Kick-off memo: welding carriage for hire

A firm that hires out welding equipment to shipyards and tank builders wants a rail-guided carriage that carries a MIG/MAG machine torch along long seams. Its customers now weld these by hand, on their knees or overhead. Hired units are dropped, dragged and run by people who saw them for the first time that morning. Plan for 300 a year. It is a middle-priced product.

What it must do:
- Work flat, climbing and overhead on steel plate, with nothing drilled or welded to the plate.
- Give at least 1.6 m of travel on one rail. Rails must join for longer seams.
- Weld at any set speed up to 1 m/min.
- Carry 3 kg of torch and hanging cable. The torch barrel is 20 mm, its cable 17 mm, and its control lead has four 0.5 mm² cores.
- Keep the rail's middle at least 200 mm from the seam.
- Adjust the torch 50 mm across the seam and 45 mm in height, from upright to 45 degrees for fillets, and lean it 8 degrees along the seam.
- Weave at least 25 mm wide, once a second, with the centre movable 5 mm each way during the weld.

Limits:
- Carriage with one rail: 18 kg.
- Housing and all that is fixed to it, cables aside: within 330 mm of the plate, to pass under stiffeners.
- 220 V, 50 W. Operators kneel on wet steel, so only extra-low voltage at the carriage.

Hire use:
- One person sets it on the rail anywhere along its length and can push it freely by hand.
- It must hold equally well whoever fastens it.
- If power fails, the arc ends and the carriage stays where it is. It stops by itself at the rail's end.
- Spatter and grinding dust are constant.
- The hire firm repairs it with hand tools.

Wire feeder and power source stand elsewhere.

**Design reasoning**

**Upside down sets the loads**

I allow 9.5 kg for the carriage. With 3 kg at the torch, a vertical climb needs 12.5 × 9.81 = 123 N. Overhead, the same weight tries to pull the carriage off the rail and the rail off the plate. At 45 degrees with the cross slide run out, the wire is 382 mm from the rail's middle, so the payload alone twists the rail with 11 N m. Slides and weaver add about 6 N m.

**Holding the rail**

Vacuum pads need a pump and suffer on hot, rough plate. Switchable magnet bases need neither, so four of them, 1,200 N each, carry the rail. They lie across the rail, so one base resists peeling with 1,200 N × 51 mm = 61 N m. Overhead, the carriage over it asks about 25 N m, counting its weight about the base's edge. Paint or thin plate will take much of that margin. On climbs and overhead, safety chains must therefore tie the rail's ends to staging or a stiffener. How they fasten to the rail, clear of the carriage, has yet to be worked out.

The rail is a 42 × 15 mm extrusion in 6061 with a vee groove in each side. A steel rack is screwed underneath, its teeth facing away from the torch and open below except over the bases, so dust falls through. Between its screws the rack is cut back from 40 to 16 mm, which saves 1.9 kg. The rail is 424 whole teeth long, 1,998 mm, so the pitch carries on into the next rail. Two dowels align the joint and hang the next rail's end on the last magnet base, 36 mm away. An open end carries a removable aluminium stop, held under the rack by two M4 screws. The travel motor's peak of 480 N would pull each with 480 × 45 / 7 / 2 = 1,540 N, which an M4 bears.

**Climbing without slip**

A friction roller is cheaper, but its grip depends on a clean rail. A module 1.5 pinion with 24 teeth doesn't slip. A 24 V planetary gear motor gives 6 N m at 10 rpm: 6 / 0.018 = 333 N against the 123 N needed, and 36π × 10 = 1,131 mm/min.

For pushing by hand, the pinion must leave the rack. The motor rides on an upright ball guide, and a quarter turn of a lever lifts it 9 mm, which puts the pinion 4 mm above the rack. The crank only lifts. A spring of about 19 N pushes the pinion back, which still beats the motor unit's 12 N when upside down. Pointed teeth let it drop into the next gap. The price is face width: only about 3 mm of full tooth meets the rack.

**A grip that ignores the hand**

Four hardened vee wheels run in the grooves, each on two sealed 608 bearings. Recirculating ball guides along the rail would be stiffer, but spatter would ruin them. The pair on the rack side is fixed to the base, so the mesh never changes. The other pair hangs on a rocking lever.

A plain clamp screw would let one user crush the bearings and the next leave the wheels loose. Here the screw's shank seats on its nut, and its tip has then pushed a sprung plunger in by 1.5 mm. I estimate 550 N at the plunger, about 480 N once the frame has yielded. The lever arms are 108 and 72.5 mm, so the wheels get about 700 N. My estimate of the need is just under 400 N at the plunger overhead and about 460 N at the worst slope, which leaves too little margin between two estimates. A stronger spring, and what it asks of lever and bearings, must be worked out.

If a snagged cable overcomes the spring, the plunger's shoulder lands after 0.3 mm. That is 0.2 mm at the wheels, plus the frame's yield, and they stand 2 mm deep in the grooves. Opened, the lever moves the wheels 6.5 mm out. Freeing both sides takes 4 mm, so the carriage lifts off anywhere. Acetal shoes carry it until the grip is closed.

**Reaching the seam**

An aluminium arm runs across the housing on a miniature ball guide with two blocks 46 mm apart. Full reach loads them with about 15 N m, or 330 N each, and the torch, 139 mm to one side of the arm, adds about 5 N m of roll; they are rated 3.72 kN. The guide sits in a channel under the arm, away from spatter. A 10 mm screw of 2 mm pitch moves the arm 65 mm. A second screw and guide at its end give 55 mm of height. Both screws lock themselves and turn in sintered bushes, whose flanges are also the stops.

The weaver hangs on one M8 screw, which sets the work angle. A pin in a groove ends the movement after a half turn.

**Weaving by swinging**

A linear weave slide needs covers over a moving guide close to the arc. A pendulum needs only a shaft in two sealed bearings, so I swing the torch. The wire is 108 mm from the axis, and 8 degrees each way gives 30 mm. Another 3 degrees shifts the centre by 5.6 mm.

A 200 rpm gear motor drives a hardened worm and a 30-tooth bronze wheel: 40 degrees a second, 4.5 N m rated and 6.75 N m peak. The worm locks itself. A sprung linear potentiometer reads the angle. With 3 kg at the wire and the torch 56 degrees from upright, the need is 2.6 N m. If the whole load hung at the torch's tail, 176 mm up, it would be 4.3 N m. A hinged clamp on the housing takes cable weight off the torch. A phenolic sleeve keeps welding current out of the carriage.

**Leads and stopping**

A double-insulated 24 V supply lies by the wire feeder. The torch's four control cores carry 24 V and the trigger, so the carriage needs no further hose. The trigger relay is normally open. An inductive sensor in each shoe runs 13.5 mm ahead of the first wheel, 0.7 s at full speed, and stops travel and arc when it loses the rail. The weaver and supply plugs have six and four pins and can't be swapped.

**Making 300 a year**

Castings would need patterns and then machining of nearly every face, so structural pieces are milled, the grip lever from C45 and the others from 6061, bare except for the weaver's anodised case and lid. Corner radii suit ordinary cutters. Only the rail, about 600 m a year, earns an extrusion die. Axles and screws are turned from 42CrMo4, the nuts are brass. The housing is 2 mm aluminium, laser cut, bent, welded and powder coated. Motors, guides, bearings, worm wheel, magnets and knobs are bought.

**Building and repairing it**

The bulkhead is built on the bench with motor guide, grip and clutch, then screwed to the base. The motor comes from below. Cross slide, shoes, moving wheels and main board follow, then the wired housing. The height slide goes on the arm, the side cover closes, and the weaver is hung last. With the clutch lever unscrewed, four screws free the cover; a hexagon key holds each wheel axle while its nut turns.

**Check against the brief**

- Travel: met, 1,835 mm between the points where the end sensors stop it, and rails join. Speed: met at the top, 1,131 mm/min; steady running at the slowest settings is to be tested.
- Payload: travel force met; weave torque to be tested. With the torch pushed out for fillets, as below, it is 29.4 × 0.126 × sin 56° = 3.1 N m, and a badly hung cable asks more. At 300 rpm the weave motor would be rated only 3 N m, so it is geared down to 200 rpm, for 3 × 1.5 = 4.5 N m and still 1.25 swings a second.
- Rail to seam: met, 241 mm with the torch upright.
- Height adjustment: met, 45 mm. The slide travels 55 mm, but upright the wire would meet the plate 19 mm before the bottom, so the torch is drawn up 9 mm through its sleeve. At 45 degrees the wire stays 13 mm above the plate, so the torch must be pushed 18 mm further through its sleeve; its barrel allows 30 mm.
- Cross adjustment: 65 mm up to 40 degrees. Missed at 45, where the torch cable bends too tightly unless the slide is first run out 30 mm, leaving 35 mm. The cable clamp must sit 30 mm further from the torch, on a base that reaches past the housing's side. That should free all 65 mm, but the bend must be tried with the real cable.
- Work angle met, 90 degrees to each side of upright; lean met, 10 degrees.
- Weave: width and shift met, 30 mm wide with 5.6 mm of shift, or 27.6 and 5.1 mm with the torch drawn up. With the weave motor geared down, a swing takes 32 / 40 = 0.8 s before reversing time. One a second leaves 0.1 s for each reversal, to be tested.
- Mass: about 17.7 kg as drawn, not shown for the finished carriage. Extrusion 2.2, rack 1.7, magnets 5.0, stops and screws 0.2 make 9.1 kg of rail, and the carriage weighs 8.6 kg. A full-width rack would add 1.9 kg and a housing of 1.5 mm steel 0.8 kg, 2.4 kg over the limit. Only 0.3 kg is left for both brakes, the catch, the clamp's longer base and the chains' fixings, to be weighed; any excess must come off other pieces.
- Height: met for the housing, 299 mm at the top plug. The torch's tail reaches 331 mm when drawn up, leaning and at the top of its travel, so it must be lowered before it passes a stiffener. Whether the limit covers the torch is a question for the hire firm.
- Power: not shown yet, 45 W at rated currents, (24 × 1.5 + 2.5) / 0.85. With both motors at their own current limits it would be (24 × 2.2 + 2.5) / 0.85 = 65 W, so the controller holds them, and the motor brake to come, together to 1.6 A: (24 × 1.6 + 2.5) / 0.85 = 48 W. The 0.85 is assumed, and relay coils and end sensors aren't counted, so the draw must be measured at the mains plug and the 1.6 A lowered if it passes 50 W. A climb takes about 0.9 × 123 / 333 = 0.33 A and the weave 0.6 A, which leaves 0.67 A for brake and friction. Extra-low voltage: met, the carriage is fed with 24 V.
- Power failure: the arc ends. Staying in place is missed on climbs: there is no brake, and 2.2 N m at the pinion must not turn the 264:1 gearhead backwards, to be tested. Planetary gears can run backwards, so the motor needs a spring-applied brake. Only 8 mm is free between the lifted motor and the grip screw, so it must be a shorter motor of the same speed; half the torque still gives 333 / 2 = 167 N against 123 N.
- End stop: met under power. Pushed by hand, the carriage meets the stops at the open rail ends; how hard a knock they take is to be tested. They stand 20 mm beyond the rail, because the housing reaches 11.5 mm ahead of the end sensor and would otherwise strike them with the arc burning.
- Free pushing: met, but holding is missed: with the pinion lifted nothing holds the carriage on a climb. A sprung brake must grip the rail unless held off by hand, and may latch off only with the pinion fully in the rack, since the clutch lever goes home even on top of the teeth. Brake and latch have yet to be worked out.
- Setting on anywhere: met on the flat; missed overhead, where one hand must hold 8.6 kg while the other turns the grip screw. Whenever the grip is open, a catch must carry it until a hand frees it. Where it hooks on the rail has yet to be worked out.
- Hand-tool repair: met by changing whole wheels, though the arm must be run right out to reach one axle nut.
- Equal grip and overhead hold: to be tested with the stronger grip spring, also on painted plate, and so is the bases' grip against sliding on a climb, 20.7 × 9.81 = 203 N.
- Drops, dragging and newcomers: not shown. Drop tests must tell whether the arm's end, torch holder and knobs need guards, and first-time users must try the controls.
- Spatter and dust: to be tested.
- Price: not costed; bought parts and machining must be priced before release.

Two more weak spots need a test: the pinion's narrow mesh, and the rail's sag, with the cut-back rack, between bases up to 642 mm apart and at its free end, 250 mm beyond the first. Twist moves the wire more than sag does, so both must be worked out first; closer bases would help, but a fifth weighs 1.2 kg.

The model that follows doesn't have the chains, the catch, either brake, the stronger grip spring or the moved cable clamp. Please don't hire it out before the chains, catch, stronger spring and both brakes are built and, like the rail stops, tested.

design.py (build123d, millimetres) builds the pieces and their assembly, and ends with product, the parts list, where each made piece names the folder of its shop programs. Its other words: bodies: what moves as one, the first standing still; joins: how the copies of a body hold; joints: a tree, each at 0 in the pose drawn; stops: copies that meet at the end of a range; couples: gears, screws, belts and cables; followers: pushed along until they touch; springs: their two ends; cables: drawn only; order: each copy with the way it comes from, and how far; show: about six seconds of the product at work; stands: false if it is held, hung or bolted down; mounted: what a wall, door or bench holds; beside: lies by the product; yearly: how many are made in a year; spec: the ratings, loads, sizes and flows of such a product; drives: what moves each axis; tools: tool points with their payload. Part 1 of 4:

FILE: design.py
"""Rail-guided welding carriage with pendulum weaver. x runs along the rail, y toward the torch, z up."""

import math
from functools import cache

from build123d import *


# ---------------------------------------------------------------- standard sizes
PITCH = {3: 0.5, 4: 0.7, 5: 0.8, 6: 1, 8: 1.25, 10: 2, 20: 1}  # ISO 261 coarse, and M20 x 1; 10 is the lead screws' Tr10 x 2, with vee flanks
TAP_DRILL = {3: 2.5, 4: 3.3, 5: 4.2, 6: 5, 8: 6.8, 10: 8, 20: 19}
CLEAR = {3: 3.4, 4: 4.5, 5: 5.5, 6: 6.6, 8: 9}  # ISO 273 medium
HEAD_BORE = {3: 6.5, 4: 8, 5: 10, 6: 11}  # counterbores for ISO 4762
CAP_HEAD = {3: 5.5, 4: 7, 5: 8.5, 6: 10, 8: 13}  # ISO 4762
KEY = {3: 2.5, 4: 3, 5: 4, 6: 5, 8: 6}
SUNK_HEAD = 2.24  # ISO 10642 head over thread diameter
NUT_AF, NUT_THREAD, NUT_H = 10, 5.2, 7  # ISO 7040, M6
THIN_NUT_H = 3  # ISO 4035, M6
TAPPING_D, TAPPING_PILOT = 2.9, 2.3  # ISO 7049 sheet-metal screw
CLINCH_HOLE, CLINCH_BODY = 4.2, (6.3, 1.5)  # self-clinching M3 nuts
CLIP_GROOVE, CLIP_D, CLIP_T = 5, 11, 0.7  # DIN 6799 E-clip
WASHER_T = 1.6  # ISO 7089, M6 and M8
LEAD_IN = 0.4  # chamfer on bores and shaft ends
CENTRE_D = 2  # 60 degree centre holes
CORNER_R = 5.5  # milled inside corners
RUN = 0.03  # play of a running fit: it comes off a made shaft, or onto the bore for a bought one
TIGHT = 0.04  # added to a made shaft that is pressed in
PIN_FIT, RING_FIT = 0.02, 0.01  # interference of a dowel, and of a bearing's ring
B607, B608, B6801 = (7, 10.8, 19, 6), (8, 12.5, 22, 7), (12, 14.9, 21, 5)  # bore, inner ring, outside, width
SEAT608, SEAT6801, BEARING_W = B608[2] - RING_FIT, B6801[2] - RING_FIT, B6801[3]
JOURNAL, OVER_JOURNAL = B6801[0] + RING_FIT, B6801[0] + 2 * RING_FIT  # a 6801's shaft, and the bores that slide over it
BUSH6, BUSH8, BUSH_FLANGE = (6, 10, 14, 6), (8, 12, 16, 8), 2  # ISO 2795: bore, outside, flange, length
GUIDE_H, GUIDE_PITCH, GUIDE_HOLES = 13, 25, 20  # miniature ball guide, size 12
GUIDE_RAIL, GUIDE_BLOCK, GUIDE_SEAT = (12, 8), (45.4, 27), 3.5
KNOB_D, KNOB_H, KNOB_HUB, KNOB_THREAD = 32, 23, (16, 12), 11  # star knob; how far its screw enters
LEAD_D, LEAD_JOURNAL, END_PLAY = 10, 6, 0.1  # lead screws

# ---------------------------------------------------------------- rail
MODULE, RACK_TEETH, PINION_TEETH, PRESSURE, BACKLASH = 1.5, 424, 24, 20, 0.3
RACK_PITCH = math.pi * MODULE
RAIL_L = RACK_TEETH * RACK_PITCH  # 2 m, cut to whole teeth so that two rails keep the pitch
RAIL_W, RAIL_T = 42, 15
RAIL_FLUTE = (16, 1.5)  # shallow groove that hides the screw heads
VEE_Z, VEE_W, VEE_DEEP, VEE_MOUTH = 10.5, 6, 2.5, 6.5  # side grooves for the wheels, countersunk at their ends
RACK_W, RACK_T, RACK_TIP = 40, 6, -31
RACK_SPINE, RACK_EAR = 16, 16  # the rack keeps its full width only in an ear round each screw
STATIONS, STATION_PITCH, PAIR = 10, 214, 36
FOOT_STATIONS = (1, 4, 7, 9)  # counted from the panel end; the last also bears the next rail
RAIL_PIN, RAIL_PIN_Y = (5, 24), (-13, 13)  # dowels in the far end enter the next rail
RAIL_SINK = 4
FOOT_L, FOOT_W, FOOT_H, FOOT_PLATE = 105, 42, 42, 3
STATION_X = [((STATIONS - 1) / 2 - k) * STATION_PITCH for k in range(STATIONS)]
FOOT_HOLES = [STATION_X[k] + s * PAIR / 2 for k in FOOT_STATIONS for s in (1, -1)]
RACK_HOLES = [x + s * PAIR / 2 for k, x in enumerate(STATION_X) if k not in FOOT_STATIONS for s in (1, -1)]
DRIVE_X = -25  # pinion, motor and grip lever lie in this plane
DRIVE_Y = RACK_TIP + MODULE - MODULE * PINION_TEETH / 2
TEETH_AHEAD = 96  # from the pinion to the rail's end
RAIL_X = DRIVE_X + TEETH_AHEAD * RACK_PITCH - RAIL_L / 2
STOP_AT, STOP_L, STOP_W, STOP_TOP, STOP_T = 20, 14, 30, 45, (7, 8)  # removable stops: so far beyond the rail's end, and so far under it
STOP_SCREWS = (7, 10)  # from the rail's end, and apart

# ---------------------------------------------------------------- housing
SHEET, BEND_R = 2, 2
HALF_L, NEAR, FAR = 93, -78, 87  # FAR is the inner face of the side cover
TRAVEL = [RAIL_X + side * (RAIL_L / 2 + STOP_AT - HALF_L) for side in (-1, 1)]  # from stop to stop
BOTTOM, TOP, CREASE_X, SLOPE = 77, 261, 8, 45
EAVE = TOP - (HALF_L - CREASE_X) * math.tan(math.radians(SLOPE))
BASE_T, BASE_LIP, BASE_R = 12, 3, 2
DECK = BOTTOM + BASE_T
HOOD_END, LIP_FROM, LIP_GAP, LIP_SCREW_Y = FAR - 1.5, 77.5, 0.3, 81
LIP_SCREWS = {"top": (-85, 1), "slope": 108, "wall": 100}
SKIRT_Z, REAR_SCREW_Y, WALL_SCREW_X = BOTTOM + BASE_T / 2, (-55, 55), (-80, 80)
HANDLE_X, HANDLE_Y, HANDLE_PITCH = -41, 3, 94
HANDLE_L, HANDLE_W, HANDLE_H, HANDLE_BAR, HANDLE_SEAT = 114, 24, 34, 10, 7
PLATE_W, PLATE_L, PLATE_T, PLATE_RIVETS = 46, 70, 0.8, (40, 64)
TOP_SOCKET, SOCKET_FLANGE, SOCKET_PCD = (-12, 63), (28, 1.5), 22
SIDE_SOCKET, FUSE_AT, POWER_AT = (11, 165), (18, 121), (70, 125)
SOCKET_D, SOCKET_FRONT, PLUG_L = 16, 11.5, 28  # GX16 circular connectors
SUPPLY_PINS, WEAVER_PINS, PIN_CIRCLE, PIN_D = 4, 6, 7.6, 1.5  # neither plug enters the other's socket
TOGGLE_D, POWER_D, FUSE_D, POT_D = 12, 6, 12, 7

# ---------------------------------------------------------------- panel: u down the slope, v along y
PANEL_U, PANEL_V, PANEL_T = (2, 118), (-75, 77), 2
PANEL_SCREWS = [(u, v) for u in (7, 113) for v in (-71, 73)]
OPENING_U, OPENING_V, OPENING_R = (11, 113), (-67, 69), 2  # in the hood
ROWS, FAR_V, NEAR_V = (23, 55, 87), 55, -54
READOUT_H, DIGIT_W, READOUT_T = 14, 7.5, 9  # 0.36 inch seven-segment displays
READOUTS = {3: [(ROWS[0], FAR_V), (ROWS[2], FAR_V), (ROWS[0], -8), (ROWS[1], -8)], 2: [(u, NEAR_V) for u in ROWS], 1: [(ROWS[2], -19)]}
POTS = [(45, FAR_V), (65, FAR_V), *[(u, v) for v in (16, -36) for u in ROWS]]
TOGGLES, TOGGLE_THROW = [(105, FAR_V), (105, -3), (105, NEAR_V)], 11
TOGGLE_SET = (1, 0, 1)
POT_BODY, POT_SHAFT, POT_KNOB = 7, 14, (13, 2.5, 16.5)  # the knob's diameter, underside and top
TOGGLE_PIVOT, TOGGLE_CASE, POWER_CASE, TOGGLE_LUG = 7, (14, 24, 16), (12, 13, 10), 4
BOARD_T = 1.6
DISPLAY_U, DISPLAY_V = (12, 97), (-66, 68)

# ---------------------------------------------------------------- wheels and rail grip
WHEEL_Y, WHEEL_D, WHEEL_HUB, WHEEL_RIM, WHEEL_H = 35, 32, 26, 7, 17
WHEEL_Z = FOOT_H + VEE_Z - WHEEL_RIM / 2
WHEEL_SEATS = (2, 10)  # undersides of the two bearings
WHEEL_TOP, SHIM_T, RING_D, RING_BORE = WHEEL_Z + WHEEL_H, 1, 12, 8.1  # what bears on the inner rings
FIXED_X, BEAM_X = (-68, 68), (-42, 42)
NUT_POCKET = (20, 7)
AXLE_KEY, AXLE_SOCKET = 4, (4.05, 4, 5.5)  # across flats, its depth, and the depth drilled
POST_H = BOTTOM - WHEEL_TOP
BEAM_L, BEAM_W, BEAM_T, BEAM_SLOT = 108, 22, 8, 2
BEAM_Z = WHEEL_TOP + SHIM_T
LEVER_W, LEVER_D, LEVER_SCREWS = 16, 20, (-5, 5)
PIVOT_Y, PIVOT_Z, PIVOT_D, GRIP_Z = 34, 125, 8, 233
LEVER_HEAD = (32, 18)  # depth and height round the grip plunger
LEVER_FOOT, LEVER_TOP, LEVER_FACE = BEAM_Z + BEAM_T - BEAM_SLOT, GRIP_Z + LEVER_HEAD[1] / 2, PIVOT_Y - LEVER_D / 2
FORK_W, FORK_H, FORK_WEB, FORK_SCREWS = 40, 20, 7, (-14, 14)
SPRING_Z, SPRING_D, SPRING_WIRE, SPRING_SEAT = 104, 10, 1, (10.5, 3)
GRIP_NUT = (16, 20, 2.5)  # body, flange, flange's thickness
GRIP_SHANK, GRIP_STROKE = 14, 1.5  # the shank seats on the nut when the plunger is pushed in so far
GRIP_YIELD = 0.3  # so much further in, the plunger's shoulder lands in the lever: the wheels can't leave their grooves
PRELOAD_D, PRELOAD_WIRE, PRELOAD_L = 13.5, 2.7, 23
PRELOAD_BORE, PLUNGER_HEAD, PLUNGER_BODY, PLUNGER_STEM = 14, (13.8, 3), 7.5, 6
SHOE_X, SHOE_W, SHOE_GAP, SHOE_SCREWS, SHOE_GRIP = (60, 72, 91), 40, 0.3, (-12, 12), 12  # pad and shelf, under each end of the base
SHOE_H = BOTTOM - FOOT_H - RAIL_T - SHOE_GAP
END_SENSOR, END_HOLES, END_GRIP = (18, 30.5, 10), (-6, 6), 6.5  # flat inductive sensor
END_X, END_TAIL, END_GAP, END_LEAD = sum(SHOE_X[1:]) / 2, -9.5, 1, (87, -29)
SHELF_T = BOTTOM - FOOT_H - RAIL_T - END_GAP - END_SENSOR[2]
WAY_PIN, WAY_PIN_AT = (6, 45), (66, 29)  # lands on the rack if the carriage is set on the wrong way round
KNOB_Y = NEAR - 5  # hub face of the two knobs on the side wall

# ---------------------------------------------------------------- bulkhead, travel drive and clutch
WALL_Y, WALL_T, WALL_X, WALL_TOP, WALL_CORNER = -4, 15, (-55, 13), 247, 23
WALL_BACK = WALL_Y + WALL_T
WALL_SCREWS, WALL_DOWELS = (-47, 5), (-35, -15)
LIFT_RAIL_L, LIFT_RAIL_Z, LIFT_BLOCKS = 105, 143, (114, 160)
MOTOR_D, MOTOR_GEAR, MOTOR_CAN, MOTOR_ENCODER = 42, 60, 67, 14
MOTOR_SHAFT, MOTOR_REACH, MOTOR_PILOT, MOTOR_PCD, MOTOR_KEY = 10, 25, 25, 32, (3, 6.2)
MOUNT_T, MOUNT_X, MOUNT_NOSE = 6, (-26, 42), 22
MESH_X, MESH_D, MESH_WIRE, MESH_BORE, MESH_SEATS = 33, 12, 1, 12.5, (2, 10)  # spring that pushes the pinion into the rack
SLIDE_T, SLIDE_X, SLIDE_TOP, SLIDE_SCREWS = 8, (-22, 30), 212, (-16, 16)
SLIDE_Y = WALL_Y - GUIDE_H
PINION_Z, PINION_W, PINION_HUB, PINION_SCREW_Z = FOOT_H + 1, 8, (22, 10), 13
POINT_W, POINT_FROM = 4.6, 16.6  # vee cuts that point the pinion's teeth
CLUTCH_X, CLUTCH_Z, CRANK_R, CRANK_D, CRANK_T, CRANK_PIN = -4, 212, 9, 32, 9, 6
MOTOR_Z = BOTTOM - CRANK_R  # lifted, the motor plate meets the base
CRANK_Y = WALL_Y - BUSH_FLANGE - END_PLAY
LOST_MOTION = CRANK_R + 0.5  # the pin only lifts the slide: the lever goes home even while the pinion stands on the rack's teeth
DETENT_R, DETENT_M, DETENT_BALL, DETENT_STROKE, CLUTCH_SWING = 13, 8, 4.5, 1.5, 90
CLUTCH_D, CLUTCH_LEVER_Y, LEVER_ROD, LEVER_ROOT = 14, 104, 10, 8
CLUTCH_LEAN, CLUTCH_REACH, BALL_D = 45, 45, 20
MOTOR_WINDOW, SLIDE_WINDOW, LEVER_WINDOW, NUT_WINDOW = 47, ((-48.5, 8), (-28, -14)), ((-36, -14), (20, 52)), 20

# ---------------------------------------------------------------- electrics
SUPPLY, SUPPLY_RELIEF, SUPPLY_AT, MAINS_AT = (125, 50, 32), 14, (780, -400), (900, -300)  # on the floor, by the wire feeder
STANDOFF_L, STANDOFFS = 50, [(x, z) for x in (-50, 8) for z in (112, 190)]
MAIN_X, MAIN_Z = (-56, 40), (104, 198)
UPPER_PLUGS = {"supply": -38, "travel": -18.75, "weaver": 24.75}  # x on the main board
FRONT_PLUGS, REAR_PLUG = {"display": 172, "switches": 150, "end": 134, "trigger": 123}, 128  # z on it
DISPLAY_PLUG_V = 36  # under the display board's lower edge

# ---------------------------------------------------------------- cross slide
ARM_X, ARM_W, ARM_Y, ARM_Z = 66, 36, (-72, 174), (90.5, 114)
ARM_CHANNEL, ARM_CEILING = 28, DECK + GUIDE_H
CROSS, CROSS_Z = (0, 65), 127  # run right in, the weaving torch and the motor cover still clear the housing
CROSS_RAIL_L, CROSS_BLOCKS = 170, (16, 62)
CROSS_RAIL_Y = ARM_Y[0] + CROSS_RAIL_L / 2
CROSS_NUT_Y, CROSS_NUT, CROSS_NUT_SCREWS = -47, (32, 20, 22), (-11, 11)
STAND_T, STAND_LEG, STAND_HEAD, STAND_SCREWS = 10, (-37, -19), 10, (-32.5, -23.5)
CROSS_ENDS = (CROSS_NUT_Y - CROSS_NUT[1] / 2 + CROSS[0], CROSS_NUT_Y + CROSS_NUT[1] / 2 + CROSS[1])
STAND_Y = (CROSS_ENDS[0] - BUSH_FLANGE - STAND_T / 2, CROSS_ENDS[1] + BUSH_FLANGE + STAND_T / 2)
BRACKET_T, BRACKET_SHOULDER, BRACKET_SCREWS, BRACKET_NOSE = 10, 151, (131, 160), 10
JOINT_X = (-10.5, 10.5)  # screws from the height slide into arm and bracket
JOINT_Z = ((ARM_CEILING + ARM_Z[1]) / 2, ARM_Z[1] + BRACKET_T / 2)

# ---------------------------------------------------------------- height slide
COLUMN_W, COLUMN_D, COLUMN_BACK, COLUMN_WALL, COLUMN_Z = 54, 31, 6, 10, (35, 136)
END_T, END_D, END_SCREWS = 8, 36, [(x, y) for x in (-22, 22) for y in (14, 26)]
HEIGHT, HEIGHT_RAIL_L = (-8, 47), 100
HEIGHT_NUT = (32, 18, 42)
HEIGHT_ENDS = (COLUMN_Z[0] + BUSH_FLANGE, COLUMN_Z[1] - BUSH_FLANGE)
HEIGHT_NUT_Z = HEIGHT_ENDS[0] + HEIGHT_NUT[2] / 2 - HEIGHT[0]
HEIGHT_NUT_Y = ARM_Y[1] + COLUMN_BACK + GUIDE_H
HEIGHT_Y = HEIGHT_NUT_Y + HEIGHT_NUT[1] / 2
HEIGHT_KNOB_Z = COLUMN_Z[1] + END_T + THIN_NUT_H + 0.5
SWIVEL_Y, SWIVEL_Z, WORK_ANGLE = 241, 97, 40
EAR_X, EAR_T, EAR_R, EAR_FOOT = 32, 12, 20, (8, 36)
SWIVEL_PILOT, SWIVEL_STOP_R, SWIVEL_GROOVE = (16, 3), 14, (4.5, 4)

# ---------------------------------------------------------------- weaver: origin on the output shaft, z along the torch
CASE_W, CASE_Y, CASE_Z, CASE_R = 40, (-41, 46), (-24, 28), 2
LID_T, LID_BOSS, LID_SCREWS = 5, 6, [(-36, 12), (-36, -19), (41, 22), (41, -19)]
WORM_Y, WORM_MODULE, WHEEL_TEETH, WORM_HELIX, WORM_BACKLASH = -21, 1, 30, 4.8, 0.03
WORM_LEAD = math.pi * WORM_MODULE / math.cos(math.radians(WORM_HELIX))
WORM_PD = -2 * WORM_Y - WHEEL_TEETH * WORM_LEAD / math.pi
FLANGE_SPIGOT, ADJUSTER_D, ADJUSTER_L, ADJUSTER_PINS = 2, 20, 5, (-6, 6)  # the adjuster takes the end float out of the worm
WORM_SEATS = (CASE_Z[0] + ADJUSTER_L, CASE_Z[1] - FLANGE_SPIGOT - BEARING_W)
WORM_HALF, WORM_RELIEF, WORM_FOOT, WORM_TOP = 8, 5, 9.3, 35  # its foot passes the wheel's throat
GEAR_W, GEAR_HUB, GEAR_ROOM, GEAR_FLOOR = 8, (22, 9), 35, -13
VANE_X, VANE_Y, VANE_D, VANE_ROOM = 7.5, (-9, 26), 4, (30, 15)  # cross pin: sensor arm and hard stop
WEAVE = 11  # 8 degrees of weave and 3 of centre shift
FLANGE_T, FLANGE_SCREWS, WORM_SCREW_Z = 10, 27, 32
SMALL_D, SMALL_GEAR, SMALL_CAN, SMALL_SHAFT, SMALL_REACH, SMALL_PILOT, SMALL_PCD = 28, 27, 38, 6, 16, 16, 22
TUBE_WALL, TUBE_TOP, CAP_T = 2, 119, 2
CAN_Y, CAN_D, CAN_BORE, CAN_SPIGOT, CAN_TOP, CAN_ROOF = 19, 36, 28, (32, 7), 82, 2
SENSOR_D, SENSOR_L, SENSOR_NOSE = 12, 40, 8
LEAD_CABLE, TORCH_CABLE = 5.4, 17
RELIEF_HOLE, RELIEF_HEAD, RELIEF_L = (10, 9), (13, 5.6), 14  # strain relief bushing: its hole with two flats
LEAD_HOLE, LEAD_SLEEVE = (6, 64), (4, 6.1, 4.5)  # the motor leads' way: diameter and height, and its lining
CLAMP_X, CLAMP_Y, CLAMP_H, CLAMP_SCREWS, SLIT = (-45, -22), (-30, 26), 24, [(-39, -20), (-28, -20)], 1.6
TORCH_X, TORCH_D, SLEEVE_D, SLEEVE_RIM = -73, 20, 24, (28, 3)
HOLDER_X, HOLDER_W, TONGUE_END, HOLDER_KNOB_X, SPACER_L = (-99, -47), 32, -69, -91, 14
LEAD_X, LEAD_PIVOT, LEAD_ANGLE, HOLDER_CORNER = -55.5, 6.4, 10, 3.5  # the holder's end meets the arm at that angle
WIRE_TIP, NOZZLE, BARREL_TOP, TORCH_TAIL = -108, (-96, -50), 45, 176

# ---------------------------------------------------------------- cable clamp: origin on the rear wall, on the cable's line
HOLD_AT, HOLD_H, HOLD_SLOT = (-HALF_L, -69, 242), 20, 9.2
HOLD_SEAT, HOLD_R, HOLD_HINGE, HOLD_BOLT = -20, 8, (-26, 17), (-9, -17)
HOLD_SCREWS, HOLD_EAR, HOLD_END, JAW_T = (0, 16), 5, 7, 10
JAW_END, JAW_RAMP, JAW_NOTCH = -28, 9, 11.5  # the washer rides up the jaw's round end and drops into the notch
EYE_L, EYE_D, EYE_T = 50, 14, 9  # DIN 444 A, M6
COLLAR_BORE, COLLAR_SLEEVE, COLLAR_RIM, COLLAR_CONE = 6.2, (9, 13), (18, 17), 30  # the washer's sleeve rests on the eye
HOLD_SPRING_D, HOLD_SPRING_WIRE, HOLD_SPRING_L = 11, 1, 15

X, Y, Z = Vector(1, 0, 0), Vector(0, 1, 0), Vector(0, 0, 1)
UP, DOWN = (Align.CENTER, Align.CENTER, Align.MIN), (Align.CENTER, Align.CENTER, Align.MAX)
PANEL = Location((CREASE_X, 0, TOP), (0, SLOPE, 0))
WEAVER = Location((0, SWIVEL_Y, SWIVEL_Z), (WORK_ANGLE, 0, 0))
HOLD = Location(HOLD_AT)


# ================================================================ features
def at(way, point, x_dir=None):
    """A place whose z axis points that way."""
    return Location(Plane(point, x_dir=x_dir, z_dir=way))


def facing(way, *points):
    return [at(way, point) for point in points]


def block(xs, ys, zs, mode=Mode.ADD):
    with Locations((min(xs), min(ys), min(zs))):
        Box(abs(xs[1] - xs[0]), abs(ys[1] - ys[0]), abs(zs[1] - zs[0]), align=Align.MIN, mode=mode)


def both(size):
    return -size / 2, size / 2


def grid(a, b):
    return [(p, q) for p in both(a) for q in both(b)]


def circle_of(d, count, start=45):
    return [(d / 2 * math.cos(a), d / 2 * math.sin(a)) for a in (math.radians(start + 360 * k / count) for k in range(count))]


def row_of(length):
    """Screw holes of a ball guide's rail, from its middle."""
    count = int((length - 10) // GUIDE_PITCH) + 1
    return [(k - (count - 1) / 2) * GUIDE_PITCH for k in range(count)]


def drilled(places, d, depth):
    with Locations(*places):
        Cylinder(d / 2, depth, align=DOWN, mode=Mode.SUBTRACT)


def sunk(places, d, top):
    """A 90 degree countersink from top down to d."""
    with Locations(*places):
        Cone(d / 2, top / 2, (top - d) / 2, align=DOWN, mode=Mode.SUBTRACT)


def seat(places, d, depth):
    """A reamed or bored hole with a lead-in."""
    drilled(places, d, depth)
    sunk(places, d, d + 2 * LEAD_IN)


def tapped(places, m, depth, blind=True):
    drilled(places, m, depth)
    if blind:
        drilled(places, TAP_DRILL[m], depth + 3 * PITCH[m])


def counterbored(places, m, depth, sink):
    drilled(places, CLEAR[m], depth)
    drilled(places, HEAD_BORE[m], sink)


def countersunk(places, m, depth):
    drilled(places, CLEAR[m], depth)
    sunk(places, CLEAR[m], SUNK_HEAD * m)


def slit(xs, ys, zs):
    block(xs, ys, zs, Mode.SUBTRACT)


def centred(start=None, end=None):
    """Centre holes in the ends of a shaft along z."""
    with Locations(*[at(way, (0, 0, z)) for way, z in ((-Z, start), (Z, end)) if z is not None]):
        Cone(0, CENTRE_D / 2, CENTRE_D / 2 / math.tan(math.radians(30)), align=DOWN, mode=Mode.SUBTRACT)


def contour(steps, inside=False):
    """(radius, z) along turned steps [z, (diameter, z), ...], with every outer corner chamfered."""
    way, z, points = -1 if inside else 1, steps[0], []
    sizes = [None, *(d for d, _ in steps[1:]), None]
    for k, (d, end) in enumerate(steps[1:], 1):
        rise = [LEAD_IN * 3 if other is None else way * (d - other) / 2 for other in (sizes[k - 1], sizes[k + 1])]
        first, last = (round(min(LEAD_IN, h / 3, (end - z) / 4), 1) if h > 0 and d else 0 for h in rise)
        points += [(d / 2 - way * first, z), (d / 2, z + first), (d / 2, end - last), (d / 2 - way * last, end)]
        z = end
    return list(dict.fromkeys(points))


def section(outside, inside=None):
    """Half the section of a turned piece about z."""
    bore = contour(inside, True) if inside else [(0, outside[0]), (0, outside[-1][1])]
    with BuildSketch(Plane.XZ, mode=Mode.PRIVATE) as half:
        Polygon(*contour(outside), *reversed(bore), align=None)
    return half.sketch


def gear_outline(module, teeth, backlash, helix=0):
    """Involute teeth, the first on +x."""
    slant = math.cos(math.radians(helix))
    pitch = module * teeth / slant / 2
    angle = math.atan(math.tan(math.radians(PRESSURE)) / slant)
    base, root, tip = pitch * math.cos(angle), pitch - 1.25 * module, pitch + module
    involute = lambda a: math.tan(a) - a
    half = lambda r: math.pi / 2 / teeth - backlash / 2 / pitch + involute(angle) - involute(math.acos(min(1, base / r)))
    at = lambda r, a: (r * math.cos(a), r * math.sin(a))
    radii = [base + (tip - base) * f for f in (0, 0.15, 0.4, 0.7, 1)]
    with BuildSketch(mode=Mode.PRIVATE) as outline:
        with BuildLine():
            for k in range(teeth):
                a, step = 2 * math.pi * k / teeth, 2 * math.pi / teeth
                for side in (-1, 1):
                    Line(at(root, a + side * half(base)), at(base, a + side * half(base)))
                    Spline(*[at(r, a + side * half(r)) for r in radii])
                ThreePointArc(at(tip, a - half(tip)), at(tip, a), at(tip, a + half(tip)))
                ThreePointArc(at(root, a + half(base)), at(root, a + step / 2), at(root, a + step - half(base)))
        make_face()
    return outline.sketch


# ================================================================ rail
def rail_section():
    """(y, z) round the extrusion."""
    w, flute, back = RAIL_W / 2, RAIL_FLUTE[0] / 2, RACK_TIP + RACK_W + 0.3
    vee = [(w, VEE_Z - VEE_W / 2), (w - VEE_DEEP, VEE_Z - VEE_W / 2 + VEE_DEEP), (w - VEE_DEEP, VEE_Z + VEE_W / 2 - VEE_DEEP), (w, VEE_Z + VEE_W / 2)]
    side = [*vee, (w, RAIL_T - LEAD_IN), (w - LEAD_IN, RAIL_T), (flute, RAIL_T), (flute, RAIL_T - RAIL_FLUTE[1])]
    return [(-w, RACK_T), (back, RACK_T), (back, 0), (w, 0), *side, *[(-y, z) for y, z in reversed(side)]]


def make_rail():
    with BuildPart() as rail:
        with BuildSketch(Plane.YZ):
            Polygon(*rail_section(), align=None)
        extrude(amount=RAIL_L / 2, both=True)
        counterbored(facing(Z, *[(x, 0, RAIL_T - RAIL_FLUTE[1]) for x in FOOT_HOLES + RACK_HOLES]), 4, RAIL_T, RAIL_SINK)
        for side, fit in ((-1, -PIN_FIT), (1, RUN)):
            seat(facing(X * side, *[(side * RAIL_L / 2, y, VEE_Z) for y in RAIL_PIN_Y]), RAIL_PIN[0] + fit, RAIL_PIN[1] / 2 + 2)
            sunk(facing(X * side, *[(side * RAIL_L / 2, y, VEE_Z) for y in both(RAIL_W)]), 0, VEE_MOUTH)
    return rail.part


def make_rack():
    flank, root = math.tan(math.radians(PRESSURE)), RACK_TIP + 2.25 * MODULE
    tip_half, root_half = RACK_PITCH / 4 - MODULE * flank, RACK_PITCH / 4 + 1.25 * MODULE * flank
    tooth = [(-root_half, root), (-tip_half, RACK_TIP), (tip_half, RACK_TIP), (root_half, root)]
    teeth = [((k + 0.5) * RACK_PITCH - RAIL_L / 2 + x, y) for k in range(RACK_TEETH) for x, y in tooth]
    with BuildPart() as rack:
        with BuildSketch():
            Polygon((-RAIL_L / 2, root), *teeth, (RAIL_L / 2, root), (RAIL_L / 2, RACK_TIP + RACK_W), (-RAIL_L / 2, RACK_TIP + RACK_W), align=None)
            for gap, middles in ((PAIR, STATION_X), (STATION_PITCH - PAIR, [x - STATION_PITCH / 2 for x in STATION_X[:-1]])):
                with Locations(*[(x, RACK_TIP + RACK_W) for x in middles]):
                    RectangleRounded(gap - RACK_EAR, 2 * (RACK_W - RACK_SPINE), CORNER_R, mode=Mode.SUBTRACT)
        extrude(amount=RACK_T)
        tapped(facing(Z, *[(x, 0, RACK_T) for x in RACK_HOLES]), 4, RACK_T, blind=False)
        tapped(facing(Z, *[(x, y, RACK_T) for x, y in grid(RAIL_L - 2 * STOP_SCREWS[0], STOP_SCREWS[1])]), 4, RACK_T, blind=False)
        drilled(facing(Z, *[(x, 0, RACK_T) for x in FOOT_HOLES]), CLEAR[4], RACK_T)
    return rack.part


def make_rail_stop():
    """Origin under the rail's end, x pointing outward. It leaves the end sensor nothing to see beyond the rail."""
    foot, post = STOP_T
    with BuildPart() as stop:
        with BuildSketch(Plane.XZ) as outline:
            Polygon((-STOP_L, -foot), (STOP_AT + post, -foot), (STOP_AT + post, STOP_TOP), (STOP_AT, STOP_TOP), (STOP_AT, 0), (-STOP_L, 0), align=None)
            fillet([v for v in outline.vertices() if 0 < v.X < STOP_AT + 1 and v.Y < STOP_TOP / 2], CORNER_R)
        extrude(amount=STOP_W / 2, both=True)
        drilled(facing(-Z, *[(-STOP_SCREWS[0], y, -foot) for y in both(STOP_SCREWS[1])]), CLEAR[4], foot)
    return stop.part


# ================================================================ housing
def gable(grow=0.0, bottom=BOTTOM, front=None):
    """(x, z) of the housing seen from the side, from the rear foot over the top, grown outward."""
    mitre = grow * math.tan(math.radians(SLOPE / 2))
    x = HALF_L + grow
    return [(-x, bottom), (-x, TOP + grow), (CREASE_X + mitre, TOP + grow), (x, EAVE + mitre), (x, front or bottom)]


def lip_screws(rise):
    """Where the side cover's screws stand, rise above the hood."""
    return [*facing(Z, *[(x, LIP_SCREW_Y, TOP + rise) for x in LIP_SCREWS["top"]]), PANEL * Pos(LIP_SCREWS["slope"], LIP_SCREW_Y, rise),
            *facing(-X, (-HALF_L - rise, LIP_SCREW_Y, LIP_SCREWS["wall"]))]


HANDLE_HOLES = [(HANDLE_X, HANDLE_Y + y) for y in both(HANDLE_PITCH)]
RIVET_HOLES = [(HANDLE_X + x, HANDLE_Y + y) for x, y in grid(*PLATE_RIVETS)]
SOCKET_HOLES = [(TOP_SOCKET[0] + x, TOP_SOCKET[1] + y) for x, y in circle_of(SOCKET_PCD, 3, 0)]
REAR_SCREWS = facing(-X, *[(-HALF_L, y, SKIRT_Z) for y in REAR_SCREW_Y])
SIDE_SCREWS = facing(-Y, *[(x, NEAR, SKIRT_Z) for x in WALL_SCREW_X])
CLINCH_HOLES = [PANEL * Pos(u, v) for u, v in PANEL_SCREWS] + lip_screws(0)
HOLD_HOLES = [(HOLD_AT[1] + y, HOLD_AT[2]) for y in HOLD_SCREWS]


def make_hood():
    """Rear wall, top, slope and front wall, bent from one strip. It has the carriage's origin."""
    with BuildPart() as hood:
        with BuildSketch(Plane.XZ.offset(-HOOD_END)):
            with BuildLine():
                outer = FilletPolyline(*gable(0, front=BOTTOM + BASE_LIP), radius=BEND_R + SHEET)
                inner = FilletPolyline(*gable(-SHEET, front=BOTTOM + BASE_LIP), radius=BEND_R)
                Line(outer @ 0, inner @ 0)
                Line(outer @ 1, inner @ 1)
            make_face()
        extrude(amount=HOOD_END - NEAR - SHEET, dir=-Y)
        with BuildSketch(Plane(PANEL)):
            with Locations((sum(OPENING_U) / 2, sum(OPENING_V) / 2)):
                RectangleRounded(OPENING_U[1] - OPENING_U[0], OPENING_V[1] - OPENING_V[0], OPENING_R)
        extrude(amount=-SHEET, mode=Mode.SUBTRACT)
        for d, points in ((CLEAR[6], HANDLE_HOLES), (2.1, RIVET_HOLES), (SOCKET_D + 0.3, [TOP_SOCKET]), (TAPPING_PILOT, SOCKET_HOLES)):
            drilled(facing(Z, *[(x, y, TOP) for x, y in points]), d, SHEET)
        drilled(REAR_SCREWS + facing(-X, *[(-HALF_L, y, z) for y, z in HOLD_HOLES]), CLEAR[4], SHEET)
        drilled(facing(X, (HALF_L, *POWER_AT)), POWER_D + 0.3, SHEET)
        drilled(CLINCH_HOLES, CLINCH_HOLE, SHEET)
    return hood.part


WALL_HOLES = [(SOCKET_D + 0.3, SIDE_SOCKET), (FUSE_D + 0.3, FUSE_AT), (LEAD_JOURNAL + 1.5, (ARM_X, CROSS_Z)), (GRIP_SHANK + 1, (DRIVE_X, GRIP_Z)),
              *[(CLEAR[4], (x, SKIRT_Z)) for x in WALL_SCREW_X]]


def make_side_wall():
    with BuildPart() as wall:
        with BuildSketch(Plane.XZ) as outline:
            Polygon(*reversed(gable()), align=None)
            fillet([v for v in outline.vertices() if v.Y > BOTTOM], BEND_R + SHEET)
            for d, point in WALL_HOLES:
                with Locations(point):
                    Circle(d / 2, mode=Mode.SUBTRACT)
        extrude(amount=SHEET, dir=Y)
    return wall.part


COVER_FLAT = gable(LIP_GAP - BEND_R)
COVER_NOTCH = ((ARM_X, BOTTOM), (ARM_W + 2, 2 * (ARM_Z[1] + 1 - BOTTOM)))  # lets the cover lift off over the arm
COVER_HOLES = [(CLUTCH_D + 1, (CLUTCH_X, CLUTCH_Z))]
LIP_RELIEF = 1


def make_side_cover():
    """A pan whose four lips lie over the hood."""
    with BuildPart() as cover:
        with BuildSketch(Plane.XZ.offset(-FAR)):
            Polygon(*reversed(COVER_FLAT), align=None)
            with Locations(COVER_NOTCH[0]):
                RectangleRounded(*COVER_NOTCH[1], 1, mode=Mode.SUBTRACT)
            for d, point in COVER_HOLES:
                with Locations(point):
                    Circle(d / 2, mode=Mode.SUBTRACT)
        extrude(amount=SHEET, dir=Y)
        for (x0, z0), (x1, z1) in zip(COVER_FLAT, COVER_FLAT[1:]):
            edge = Vector(x1 - x0, 0, z1 - z0)
            along = edge.normalized()
            with BuildSketch(Plane(Vector(x0, FAR - BEND_R, z0) + along * LIP_RELIEF, x_dir=along.cross(Y), z_dir=-along)):
                Circle(BEND_R + SHEET)
                Circle(BEND_R, mode=Mode.SUBTRACT)
                Rectangle(2 * SHEET + BEND_R, 2 * SHEET + BEND_R, align=Align.MIN, mode=Mode.INTERSECT)
                with Locations((BEND_R, 0)):
                    Rectangle(SHEET, FAR - BEND_R - LIP_FROM, align=(Align.MIN, Align.MAX))
            extrude(amount=edge.length - 2 * LIP_RELIEF, dir=along)
        drilled(lip_screws(SHEET + LIP_GAP), CLEAR[3], SHEET + LIP_GAP)
    return cover.part


def make_panel():
    with BuildPart() as panel:
        with BuildSketch():
            with Locations((sum(PANEL_U) / 2, sum(PANEL_V) / 2)):
                RectangleRounded(PANEL_U[1] - PANEL_U[0], PANEL_V[1] - PANEL_V[0], 2)
            for digits, points in READOUTS.items():
                with Locations(*points):
                    Rectangle(READOUT_H + 0.6, digits * DIGIT_W + 0.6, mode=Mode.SUBTRACT)
            for d, points in ((POT_D + 0.3, POTS), (TOGGLE_D + 0.3, TOGGLES), (CLEAR[3], PANEL_SCREWS)):
                with Locations(*points):
                    Circle(d / 2, mode=Mode.SUBTRACT)
        extrude(amount=PANEL_T)
    return panel.part


def make_name_plate():
    with BuildPart() as plate:
        with BuildSketch():
            RectangleRounded(PLATE_W, PLATE_L, 2)
            with GridLocations(*PLATE_RIVETS, 2, 2):
                Circle(2.1 / 2, mode=Mode.SUBTRACT)
        extrude(amount=PLATE_T)
    return plate.part


def make_display_board():
    with BuildPart() as board:
        block(DISPLAY_U, DISPLAY_V, (0, BOARD_T))
    return board.part


def make_main_board():
    """Its x is the carriage's -x, its y the carriage's z."""
    with BuildPart() as board:
        block([-x for x in MAIN_X], MAIN_Z, (0, BOARD_T))
        drilled(facing(Z, *[(-x, z, BOARD_T) for x, z in STANDOFFS]), 3.2, BOARD_T)
    return board.part


# ================================================================ base, wheels and rail grip
CROSS_BLOCK_HOLES = [(ARM_X + x, at + y) for at in CROSS_BLOCKS for x, y in grid(GUIDE_HOLES, GUIDE_HOLES)]
STAND_HOLES = [(ARM_X + x, y) for y in STAND_Y for x in STAND_SCREWS]
SHOE_HOLES = [(sum(SHOE_X[:2]) / 2, y) for y in SHOE_SCREWS]
at_both_ends = lambda points: [(side * x, side * y) for side in (1, -1) for x, y in points]
WALL_MID = WALL_Y + WALL_T / 2
BASE_SINK = {3: 5, 4: 5, 6: 6.5}


def make_base_plate():
    under = lambda points: facing(-Z, *[(x, y, 0) for x, y in points])
    above = lambda points: facing(Z, *[(x, y, BASE_T) for x, y in points])
    with BuildPart() as base:
        block((SHEET - HALF_L, HALF_L), (NEAR + SHEET, FAR), (0, BASE_T))
        fillet(base.edges().filter_by(Axis.Z), BASE_R)
        block((HALF_L - SHEET - 0.3, HALF_L), (NEAR, FAR), (BASE_LIP, BASE_T), Mode.SUBTRACT)  # the front wall stands on this lip
        with BuildSketch():
            for xs, ys in (SLIDE_WINDOW, LEVER_WINDOW):
                with Locations((sum(xs) / 2, sum(ys) / 2)):
                    RectangleRounded(xs[1] - xs[0], ys[1] - ys[0], CORNER_R)
            with Locations((DRIVE_X, DRIVE_Y)):
                Circle(MOTOR_WINDOW / 2)
                Rectangle(MOTOR_WINDOW, sum(SLIDE_WINDOW[1]) / 2 - DRIVE_Y, align=(Align.CENTER, Align.MIN))
            with Locations(*[(DRIVE_X + x, WHEEL_Y + 2) for x in BEAM_X]):
                Circle(NUT_WINDOW / 2)
        extrude(amount=BASE_T, mode=Mode.SUBTRACT)
        drilled(above([(x, -WHEEL_Y) for x in FIXED_X]), *NUT_POCKET)
        seat(under([(x, -WHEEL_Y) for x in FIXED_X]), B608[0], BASE_T)
        seat(above([(x, WALL_MID) for x in WALL_DOWELS]), 5 - PIN_FIT, BASE_T)
        for m, points in ((3, CROSS_BLOCK_HOLES), (4, STAND_HOLES), (6, [(x, WALL_MID) for x in WALL_SCREWS])):
            counterbored(under(points), m, BASE_T, BASE_SINK[m])
        seat(under([WAY_PIN_AT]), WAY_PIN[0] - PIN_FIT, BASE_T)
        tapped(above(at_both_ends(SHOE_HOLES)), 4, BASE_T, blind=False)
        drilled(above(at_both_ends([END_LEAD])), 4.5, BASE_T)
        drilled(under([(DRIVE_X + MESH_X, DRIVE_Y)]), MESH_BORE, MESH_SEATS[1])
        tapped([Pos(0, 0, -BOTTOM) * p * Pos(0, 0, -SHEET) for p in REAR_SCREWS + SIDE_SCREWS], 4, 8)
    return base.part


def make_rail_shoe():
    """Bears the carriage while the grip is open, and holds an end sensor. Its top lies on z = 0."""
    inner, step, outer = SHOE_X
    with BuildPart() as shoe:
        block((inner, outer), both(SHOE_W), (-SHOE_H, 0))
        fillet(shoe.edges().filter_by(Axis.Z), BASE_R)
        block((step, outer), both(SHOE_W), (-SHOE_H, -SHELF_T), Mode.SUBTRACT)
        counterbored(facing(-Z, *[(x, y, -SHOE_H) for x, y in SHOE_HOLES]), 4, SHOE_H, SHOE_H - SHOE_GRIP)
        tapped(facing(Z, *[(END_X + x, 0, 0) for x in END_HOLES]), 3, SHELF_T, blind=False)
    return shoe.part


RIM_FLAT = VEE_W / 2 - (RAIL_W / 2 - WHEEL_Y + WHEEL_D / 2) - RUN  # half the land on the wheel's vee
RIM_FOOT = WHEEL_D / 2 - WHEEL_RIM / 2 + RIM_FLAT
WHEEL_OUTSIDE = [(RIM_FOOT, 0), (WHEEL_D / 2, WHEEL_RIM / 2 - RIM_FLAT), (WHEEL_D / 2, WHEEL_RIM / 2 + RIM_FLAT), (RIM_FOOT, WHEEL_RIM),
                 (WHEEL_HUB / 2, WHEEL_RIM), (WHEEL_HUB / 2, WHEEL_H - LEAD_IN), (WHEEL_HUB / 2 - LEAD_IN, WHEEL_H)]
WHEEL_BORE = [0, (SEAT608, WHEEL_SEATS[0] + B608[3]), (B608[2] - 2, WHEEL_SEATS[1]), (SEAT608, WHEEL_H)]


def make_guide_wheel():
    with BuildPart() as wheel:
        with BuildSketch(Plane.XZ):
            Polygon(*WHEEL_OUTSIDE, *reversed(contour(WHEEL_BORE, True)), align=None)
        revolve(axis=Axis.Z)
    return wheel.part


def axle_steps(nut_face):
    """Head, journal, relief and M6 thread; z = 0 is the underside of the lower bearing."""
    end = nut_face - WHEEL_Z - WHEEL_SEATS[0]
    return [-1.6, (RING_D, 0), (B608[0] - RING_FIT, end - 0.5), (4.6, end + 1.5), (6, end + WASHER_T + NUT_H + 1)]


FIXED_AXLE, BEAM_AXLE = axle_steps(DECK - NUT_POCKET[1]), axle_steps(BEAM_Z + BEAM_T)
POST, POST_BORE = [0, (RING_D, 1), (16, POST_H)], [0, (RING_BORE, POST_H)]


def key_socket(head):
    """A key holds the axle here while its nut is tightened."""
    drilled(facing(-Z, (0, 0, head)), AXLE_KEY, AXLE_SOCKET[2])
    hexagon(AXLE_SOCKET[0], head, head + AXLE_SOCKET[1], Mode.SUBTRACT)


def make_fixed_axle():
    with BuildPart() as axle:
        revolve(section(FIXED_AXLE), Axis.Z)
        centred(end=FIXED_AXLE[-1][1])
        key_socket(FIXED_AXLE[0])
    return axle.part


def make_beam_axle():
    with BuildPart() as axle:
        revolve(section(BEAM_AXLE), Axis.Z)
        centred(end=BEAM_AXLE[-1][1])
        key_socket(BEAM_AXLE[0])
    return axle.part


def make_wheel_post():
    with BuildPart() as post:
        revolve(section(POST, POST_BORE), Axis.Z)
    return post.part


def make_wheel_spacer():
    with BuildPart() as spacer:
        Cylinder(RING_D / 2, SHIM_T, align=UP)
        Hole(RING_BORE / 2)
    return spacer.part


def make_wheel_beam():
    with BuildPart() as beam:
        with BuildSketch():
            RectangleRounded(BEAM_L, BEAM_W, 8)
        extrude(amount=BEAM_T)
        block(both(LEVER_W + 0.2), both(BEAM_W), (BEAM_T - BEAM_SLOT, BEAM_T), Mode.SUBTRACT)
        seat(facing(-Z, *[(x, 0, 0) for x in BEAM_X]), B608[0], BEAM_T)
        drilled(facing(-Z, *[(0, PIVOT_Y - WHEEL_Y + y, 0) for y in LEVER_SCREWS]), CLEAR[5], BEAM_T)
    return beam.part


def make_grip_lever():
    """Origin on its pivot."""
    head = facing(-Y, (0, -LEVER_D / 2, GRIP_Z - PIVOT_Z))
    with BuildPart() as lever:
        block(both(LEVER_W), both(LEVER_D), (LEVER_FOOT - PIVOT_Z, LEVER_TOP - PIVOT_Z))
        block(both(LEVER_W), (0, LEVER_HEAD[0] - LEVER_D / 2), [GRIP_Z - PIVOT_Z + z for z in both(LEVER_HEAD[1])])
        drilled(head, PLUNGER_STEM + 0.1, LEVER_HEAD[0])
        drilled(head, PRELOAD_BORE, GRIP_STROKE + PLUNGER_HEAD[1] + PRELOAD_L)
        seat(facing(X, (LEVER_W / 2, 0, 0)), PIVOT_D + RUN, LEVER_W)
        drilled(facing(-Y, (0, -LEVER_D / 2, SPRING_Z - PIVOT_Z)), *SPRING_SEAT)
        tapped(facing(-Z, *[(0, y, LEVER_FOOT - PIVOT_Z) for y in LEVER_SCREWS]), 5, 10)
    return lever.part


def make_pivot_fork():
    """Origin on the pivot."""
    back = WALL_BACK - PIVOT_Y
    with BuildPart() as fork:
        block(both(FORK_W), (back, LEVER_D / 2), both(FORK_H))
        with BuildSketch(Plane.XY.offset(-FORK_H / 2)):
            with Locations((0, back + FORK_WEB)):
                RectangleRounded(LEVER_W + 0.3, FORK_W, CORNER_R, align=(Align.CENTER, Align.MIN))
        extrude(amount=FORK_H, mode=Mode.SUBTRACT)
        seat(facing(X, (FORK_W / 2, 0, 0)), PIVOT_D - PIN_FIT, FORK_W)
        tapped(facing(-Y, *[(x, back, 0) for x in FORK_SCREWS]), 5, 13)
    return fork.part


def knob_end(hub, shoulder):
    """Steps of a screw's end, up to its shoulder: M6 for the star knob and its lock nut, then a relief."""
    return [hub - KNOB_THREAD, (6, hub + THIN_NUT_H + 1.5), (4.6, hub + THIN_NUT_H + 3.5), shoulder]


GRIP_TIP = LEVER_FACE + GRIP_STROKE
GRIP_THREAD = (WALL_Y + 4, GRIP_TIP - 3)
GRIP_SCREW = [*knob_end(KNOB_Y, (GRIP_SHANK, WALL_Y)), (7.3, GRIP_THREAD[0]), (LEAD_D, GRIP_THREAD[1]), (6, GRIP_TIP)]
GRIP_BUSH, GRIP_BUSH_BORE = [0, (GRIP_NUT[0] + TIGHT, WALL_T), (GRIP_NUT[1], WALL_T + GRIP_NUT[2])], [0, (LEAD_D, WALL_T + GRIP_NUT[2])]


def make_grip_screw():
    with BuildPart() as screw:
        revolve(section(GRIP_SCREW), Axis.Z)
        centred(GRIP_SCREW[0], GRIP_TIP)
    return screw.part


def make_grip_nut():
    with BuildPart() as nut:
        revolve(section(GRIP_BUSH, GRIP_BUSH_BORE), Axis.Z)
    return nut.part


GRIP_PLUNGER = [0, PLUNGER_HEAD, (PLUNGER_BODY, PLUNGER_HEAD[1] + PRELOAD_L - GRIP_YIELD), (PLUNGER_STEM, LEVER_HEAD[0] + 3)]
CLIP_SEAT = (LEVER_HEAD[0], LEVER_HEAD[0] + CLIP_T + 0.05)


def make_grip_plunger():
    """Its face lies on z = 0. The clip keeps its spring loaded while the grip is open."""
    with BuildPart() as plunger:
        revolve(section(GRIP_PLUNGER), Axis.Z)
        centred(end=GRIP_PLUNGER[-1][1])
        with BuildSketch(Plane.XY.offset(CLIP_SEAT[0])):
            Circle(PLUNGER_STEM)
            Circle(CLIP_GROOVE / 2, mode=Mode.SUBTRACT)
        extrude(amount=CLIP_SEAT[1] - CLIP_SEAT[0], mode=Mode.SUBTRACT)
    return plunger.part


def make_preload_spring():
    with BuildPart() as spring:
        Cylinder(PRELOAD_D / 2, PRELOAD_L, align=UP)
        Hole(PRELOAD_D / 2 - PRELOAD_WIRE)
    return spring.part


GRIP_SPRING_L = LEVER_FACE - WALL_BACK + 2 * SPRING_SEAT[1]


def make_grip_spring():
    with BuildPart() as spring:
        Cylinder(SPRING_D / 2, GRIP_SPRING_L, align=UP)
        Hole(SPRING_D / 2 - SPRING_WIRE)
    return spring.part


# ================================================================ travel drive and clutch
FORK_SINK = 6

def make_bulkhead():
    """Carries the motor's guide, the grip and the clutch. Its front face lies on y = 0."""
    front = lambda *points: facing(-Y, *[(x, 0, z) for x, z in points])
    back = lambda *points: facing(Y, *[(x, WALL_T, z) for x, z in points])
    foot = lambda xs: facing(-Z, *[(x, WALL_T / 2, DECK) for x in xs])
    left, right = WALL_X
    with BuildPart() as wall:
        with BuildSketch(Plane.XZ):
            Polygon((left, DECK), (right, DECK), (right, WALL_TOP - WALL_CORNER), (right - WALL_CORNER, WALL_TOP), (left, WALL_TOP), align=None)
        extrude(amount=WALL_T, dir=Y)
        seat(back((DRIVE_X, GRIP_Z)), GRIP_NUT[0], WALL_T)
        seat(back((CLUTCH_X, CLUTCH_Z)) + front((CLUTCH_X, CLUTCH_Z)), BUSH8[1], WALL_T)
        tapped(back((CLUTCH_X, CLUTCH_Z + DETENT_R)), DETENT_M, WALL_T, blind=False)
        tapped(front(*[(DRIVE_X, LIFT_RAIL_Z + z) for z in row_of(LIFT_RAIL_L)]), 3, 6)
        tapped(back(*STANDOFFS), 3, 8)
        counterbored(front(*[(DRIVE_X + x, PIVOT_Z) for x in FORK_SCREWS]), 5, WALL_T, FORK_SINK)
        drilled(back((DRIVE_X, SPRING_Z)), *SPRING_SEAT)
        tapped(foot(WALL_SCREWS), 6, 12)
        seat(foot(WALL_DOWELS), 5 + RUN, 8)
    return wall.part


SLIDE_MID = SLIDE_Y - SLIDE_T / 2
SLIDE_SINK = 3
LIFT_HOLES = [(x, at + z) for at in LIFT_BLOCKS for x, z in grid(GUIDE_HOLES, GUIDE_HOLES)]


def make_motor_plate():
    """Origin on the motor's face and axis."""
    with BuildPart() as plate:
        with BuildSketch() as outline:
            with Locations((MOUNT_X[0], -MOUNT_NOSE)):
                Rectangle(MOUNT_X[1] - MOUNT_X[0], SLIDE_Y - DRIVE_Y + MOUNT_NOSE, align=Align.MIN)
            fillet(outline.vertices().group_by(Axis.Y)[0], 10)
        extrude(amount=-MOUNT_T)
        seat(facing(Z, (0, 0, 0)), MOTOR_PILOT + RUN, MOUNT_T)
        drilled(facing(Z, (MESH_X, 0, 0)), MESH_BORE, MESH_SEATS[0])
        drilled(facing(-Z, *[(x, y, -MOUNT_T) for x, y in circle_of(MOTOR_PCD, 4) + [(x, SLIDE_MID - DRIVE_Y) for x in SLIDE_SCREWS]]), CLEAR[4], MOUNT_T)
    return plate.part


MESH_L = BOTTOM - MOTOR_Z + sum(MESH_SEATS)


def make_mesh_spring():
    with BuildPart() as spring:
        Cylinder(MESH_D / 2, MESH_L, align=UP)
        Hole(MESH_D / 2 - MESH_WIRE)
    return spring.part


def make_motor_slide():
    """Origin under the guide, on the face that lies on its blocks. It hangs on the crank pin by its window."""
    with BuildPart() as slide:
        block(SLIDE_X, (-SLIDE_T, 0), (0, SLIDE_TOP - MOTOR_Z))
        with BuildSketch(Plane.XZ):
            with Locations((CLUTCH_X - DRIVE_X - CRANK_R / 2, CLUTCH_Z - CRANK_R - LOST_MOTION / 2 - MOTOR_Z)):
                RectangleRounded(CRANK_R + CRANK_PIN + 0.1, CRANK_PIN + LOST_MOTION, CRANK_PIN / 2)
        extrude(amount=SLIDE_T, mode=Mode.SUBTRACT)
        counterbored(facing(-Y, *[(x, -SLIDE_T, z - MOTOR_Z) for x, z in LIFT_HOLES]), 3, SLIDE_T, SLIDE_SINK)
        tapped(facing(-Z, *[(x, -SLIDE_T / 2, 0) for x in SLIDE_SCREWS]), 4, 10)
    return slide.part


PINION = [0, (MODULE * (PINION_TEETH + 2), PINION_W), (PINION_HUB[0], PINION_W + PINION_HUB[1])]
PINION_BORE = [0, (MOTOR_SHAFT, PINION_W + PINION_HUB[1])]
KEYWAY = (MOTOR_KEY[0], MOTOR_KEY[1] + 0.2)  # DIN 6885


def make_pinion():
    with BuildPart() as vee:
        with BuildSketch():
            SlotCenterPoint((PINION[1][0] / 2, 0), (POINT_FROM, 0), POINT_W)
        extrude(amount=POINT_W / 2 - 0.3, taper=45)
    with BuildPart() as pinion:
        revolve(section(PINION, PINION_BORE), Axis.Z)
        extrude(gear_outline(MODULE, PINION_TEETH, BACKLASH), amount=PINION[-1][1], dir=Z, mode=Mode.INTERSECT)
        with PolarLocations(0, PINION_TEETH, 180 / PINION_TEETH):
            add(vee.part, mode=Mode.SUBTRACT)
        block((0, KEYWAY[1]), both(KEYWAY[0]), (0, PINION[-1][1]), Mode.SUBTRACT)
        tapped(facing(X, (PINION_HUB[0] / 2, 0, PINION_SCREW_Z)), 4, PINION_HUB[0] / 2, blind=False)
    return pinion.part


CRANK, CRANK_BORE = [-CRANK_T, (CRANK_D, 0)], [-CRANK_T, (BUSH8[0], 0)]
DIMPLES, DIMPLE_D = [(0, -DETENT_R), (-DETENT_R, 0)], 0.8 * DETENT_BALL
CLUTCH_SHAFT = [CRANK_Y - CRANK_T, (BUSH8[0] - RUN, WALL_BACK + BUSH_FLANGE + END_PLAY), (CLUTCH_D, CLUTCH_LEVER_Y + 8)]
LEVER_SHOULDER = CLUTCH_D / 2
CLUTCH_LEVER = [-5, (LEVER_ROOT, LEVER_SHOULDER - 2.5), (6.3, LEVER_SHOULDER), (LEVER_ROD, CLUTCH_REACH - 8), (4.6, CLUTCH_REACH - 6), (6, CLUTCH_REACH + 1)]


def make_clutch_crank():
    """Its z is the carriage's y, its y points down."""
    with BuildPart() as crank:
        revolve(section(CRANK, CRANK_BORE), Axis.Z)
        seat(facing(-Z, (0, CRANK_R, -CRANK_T)), CRANK_PIN - PIN_FIT, CRANK_T)
        sunk(facing(Z, *[(x, y, 0) for x, y in DIMPLES]), 0, DIMPLE_D)
        drilled(facing(X, (CRANK_D / 2, 0, -CRANK_T / 2)), 3, CRANK_D)
    return crank.part


LEVER_WAY = Vector(-math.sin(math.radians(CLUTCH_LEAN)), -math.cos(math.radians(CLUTCH_LEAN)), 0)


def make_clutch_shaft():
    with BuildPart() as shaft:
        revolve(section(CLUTCH_SHAFT), Axis.Z)
        centred(CLUTCH_SHAFT[0])
        drilled(facing(X, (CLUTCH_D / 2, 0, CRANK_Y - CRANK_T / 2)), 3, CLUTCH_D)
        tapped(facing(LEVER_WAY, LEVER_WAY * CLUTCH_D / 2 + Z * CLUTCH_LEVER_Y), LEVER_ROOT, CLUTCH_D, blind=False)
    return shaft.part


def make_clutch_lever():
    with BuildPart() as lever:
        revolve(section(CLUTCH_LEVER), Axis.Z)
    return lever.part


# ================================================================ cross and height slides
ARM_SCREWS = [CROSS_RAIL_Y + y for y in row_of(CROSS_RAIL_L)]
BRACKET_SINK, END_SINK = 5, 3.5


def make_cross_arm():
    """Origin in its top face."""
    web, height = ARM_Z[1] - ARM_CEILING, ARM_Z[1] - ARM_Z[0]
    with BuildPart() as arm:
        block(both(ARM_W), ARM_Y, (-height, 0))
        block(both(ARM_CHANNEL), ARM_Y, (-height, -web), Mode.SUBTRACT)  # hides the ball guide
        tapped(facing(-Z, *[(0, y, -web) for y in ARM_SCREWS]), 3, 8)
        tapped(facing(Z, *[(x, CROSS_NUT_Y, 0) for x in CROSS_NUT_SCREWS]), 4, web, blind=False)
        tapped(facing(Z, *[(0, y, 0) for y in BRACKET_SCREWS]), 5, web, blind=False)
        tapped(facing(Y, *[(x, ARM_Y[1], -web / 2) for x in JOINT_X]), 4, 12)
    return arm.part


def make_cross_nut():
    w, length, h = CROSS_NUT
    with BuildPart() as nut:
        Box(w, length, h, align=UP)
        tapped(facing(Y, (0, length / 2, CROSS_Z - ARM_Z[1])), LEAD_D, length, blind=False)
        drilled(facing(Z, *[(x, 0, h) for x in CROSS_NUT_SCREWS]), CLEAR[4], h)
    return nut.part
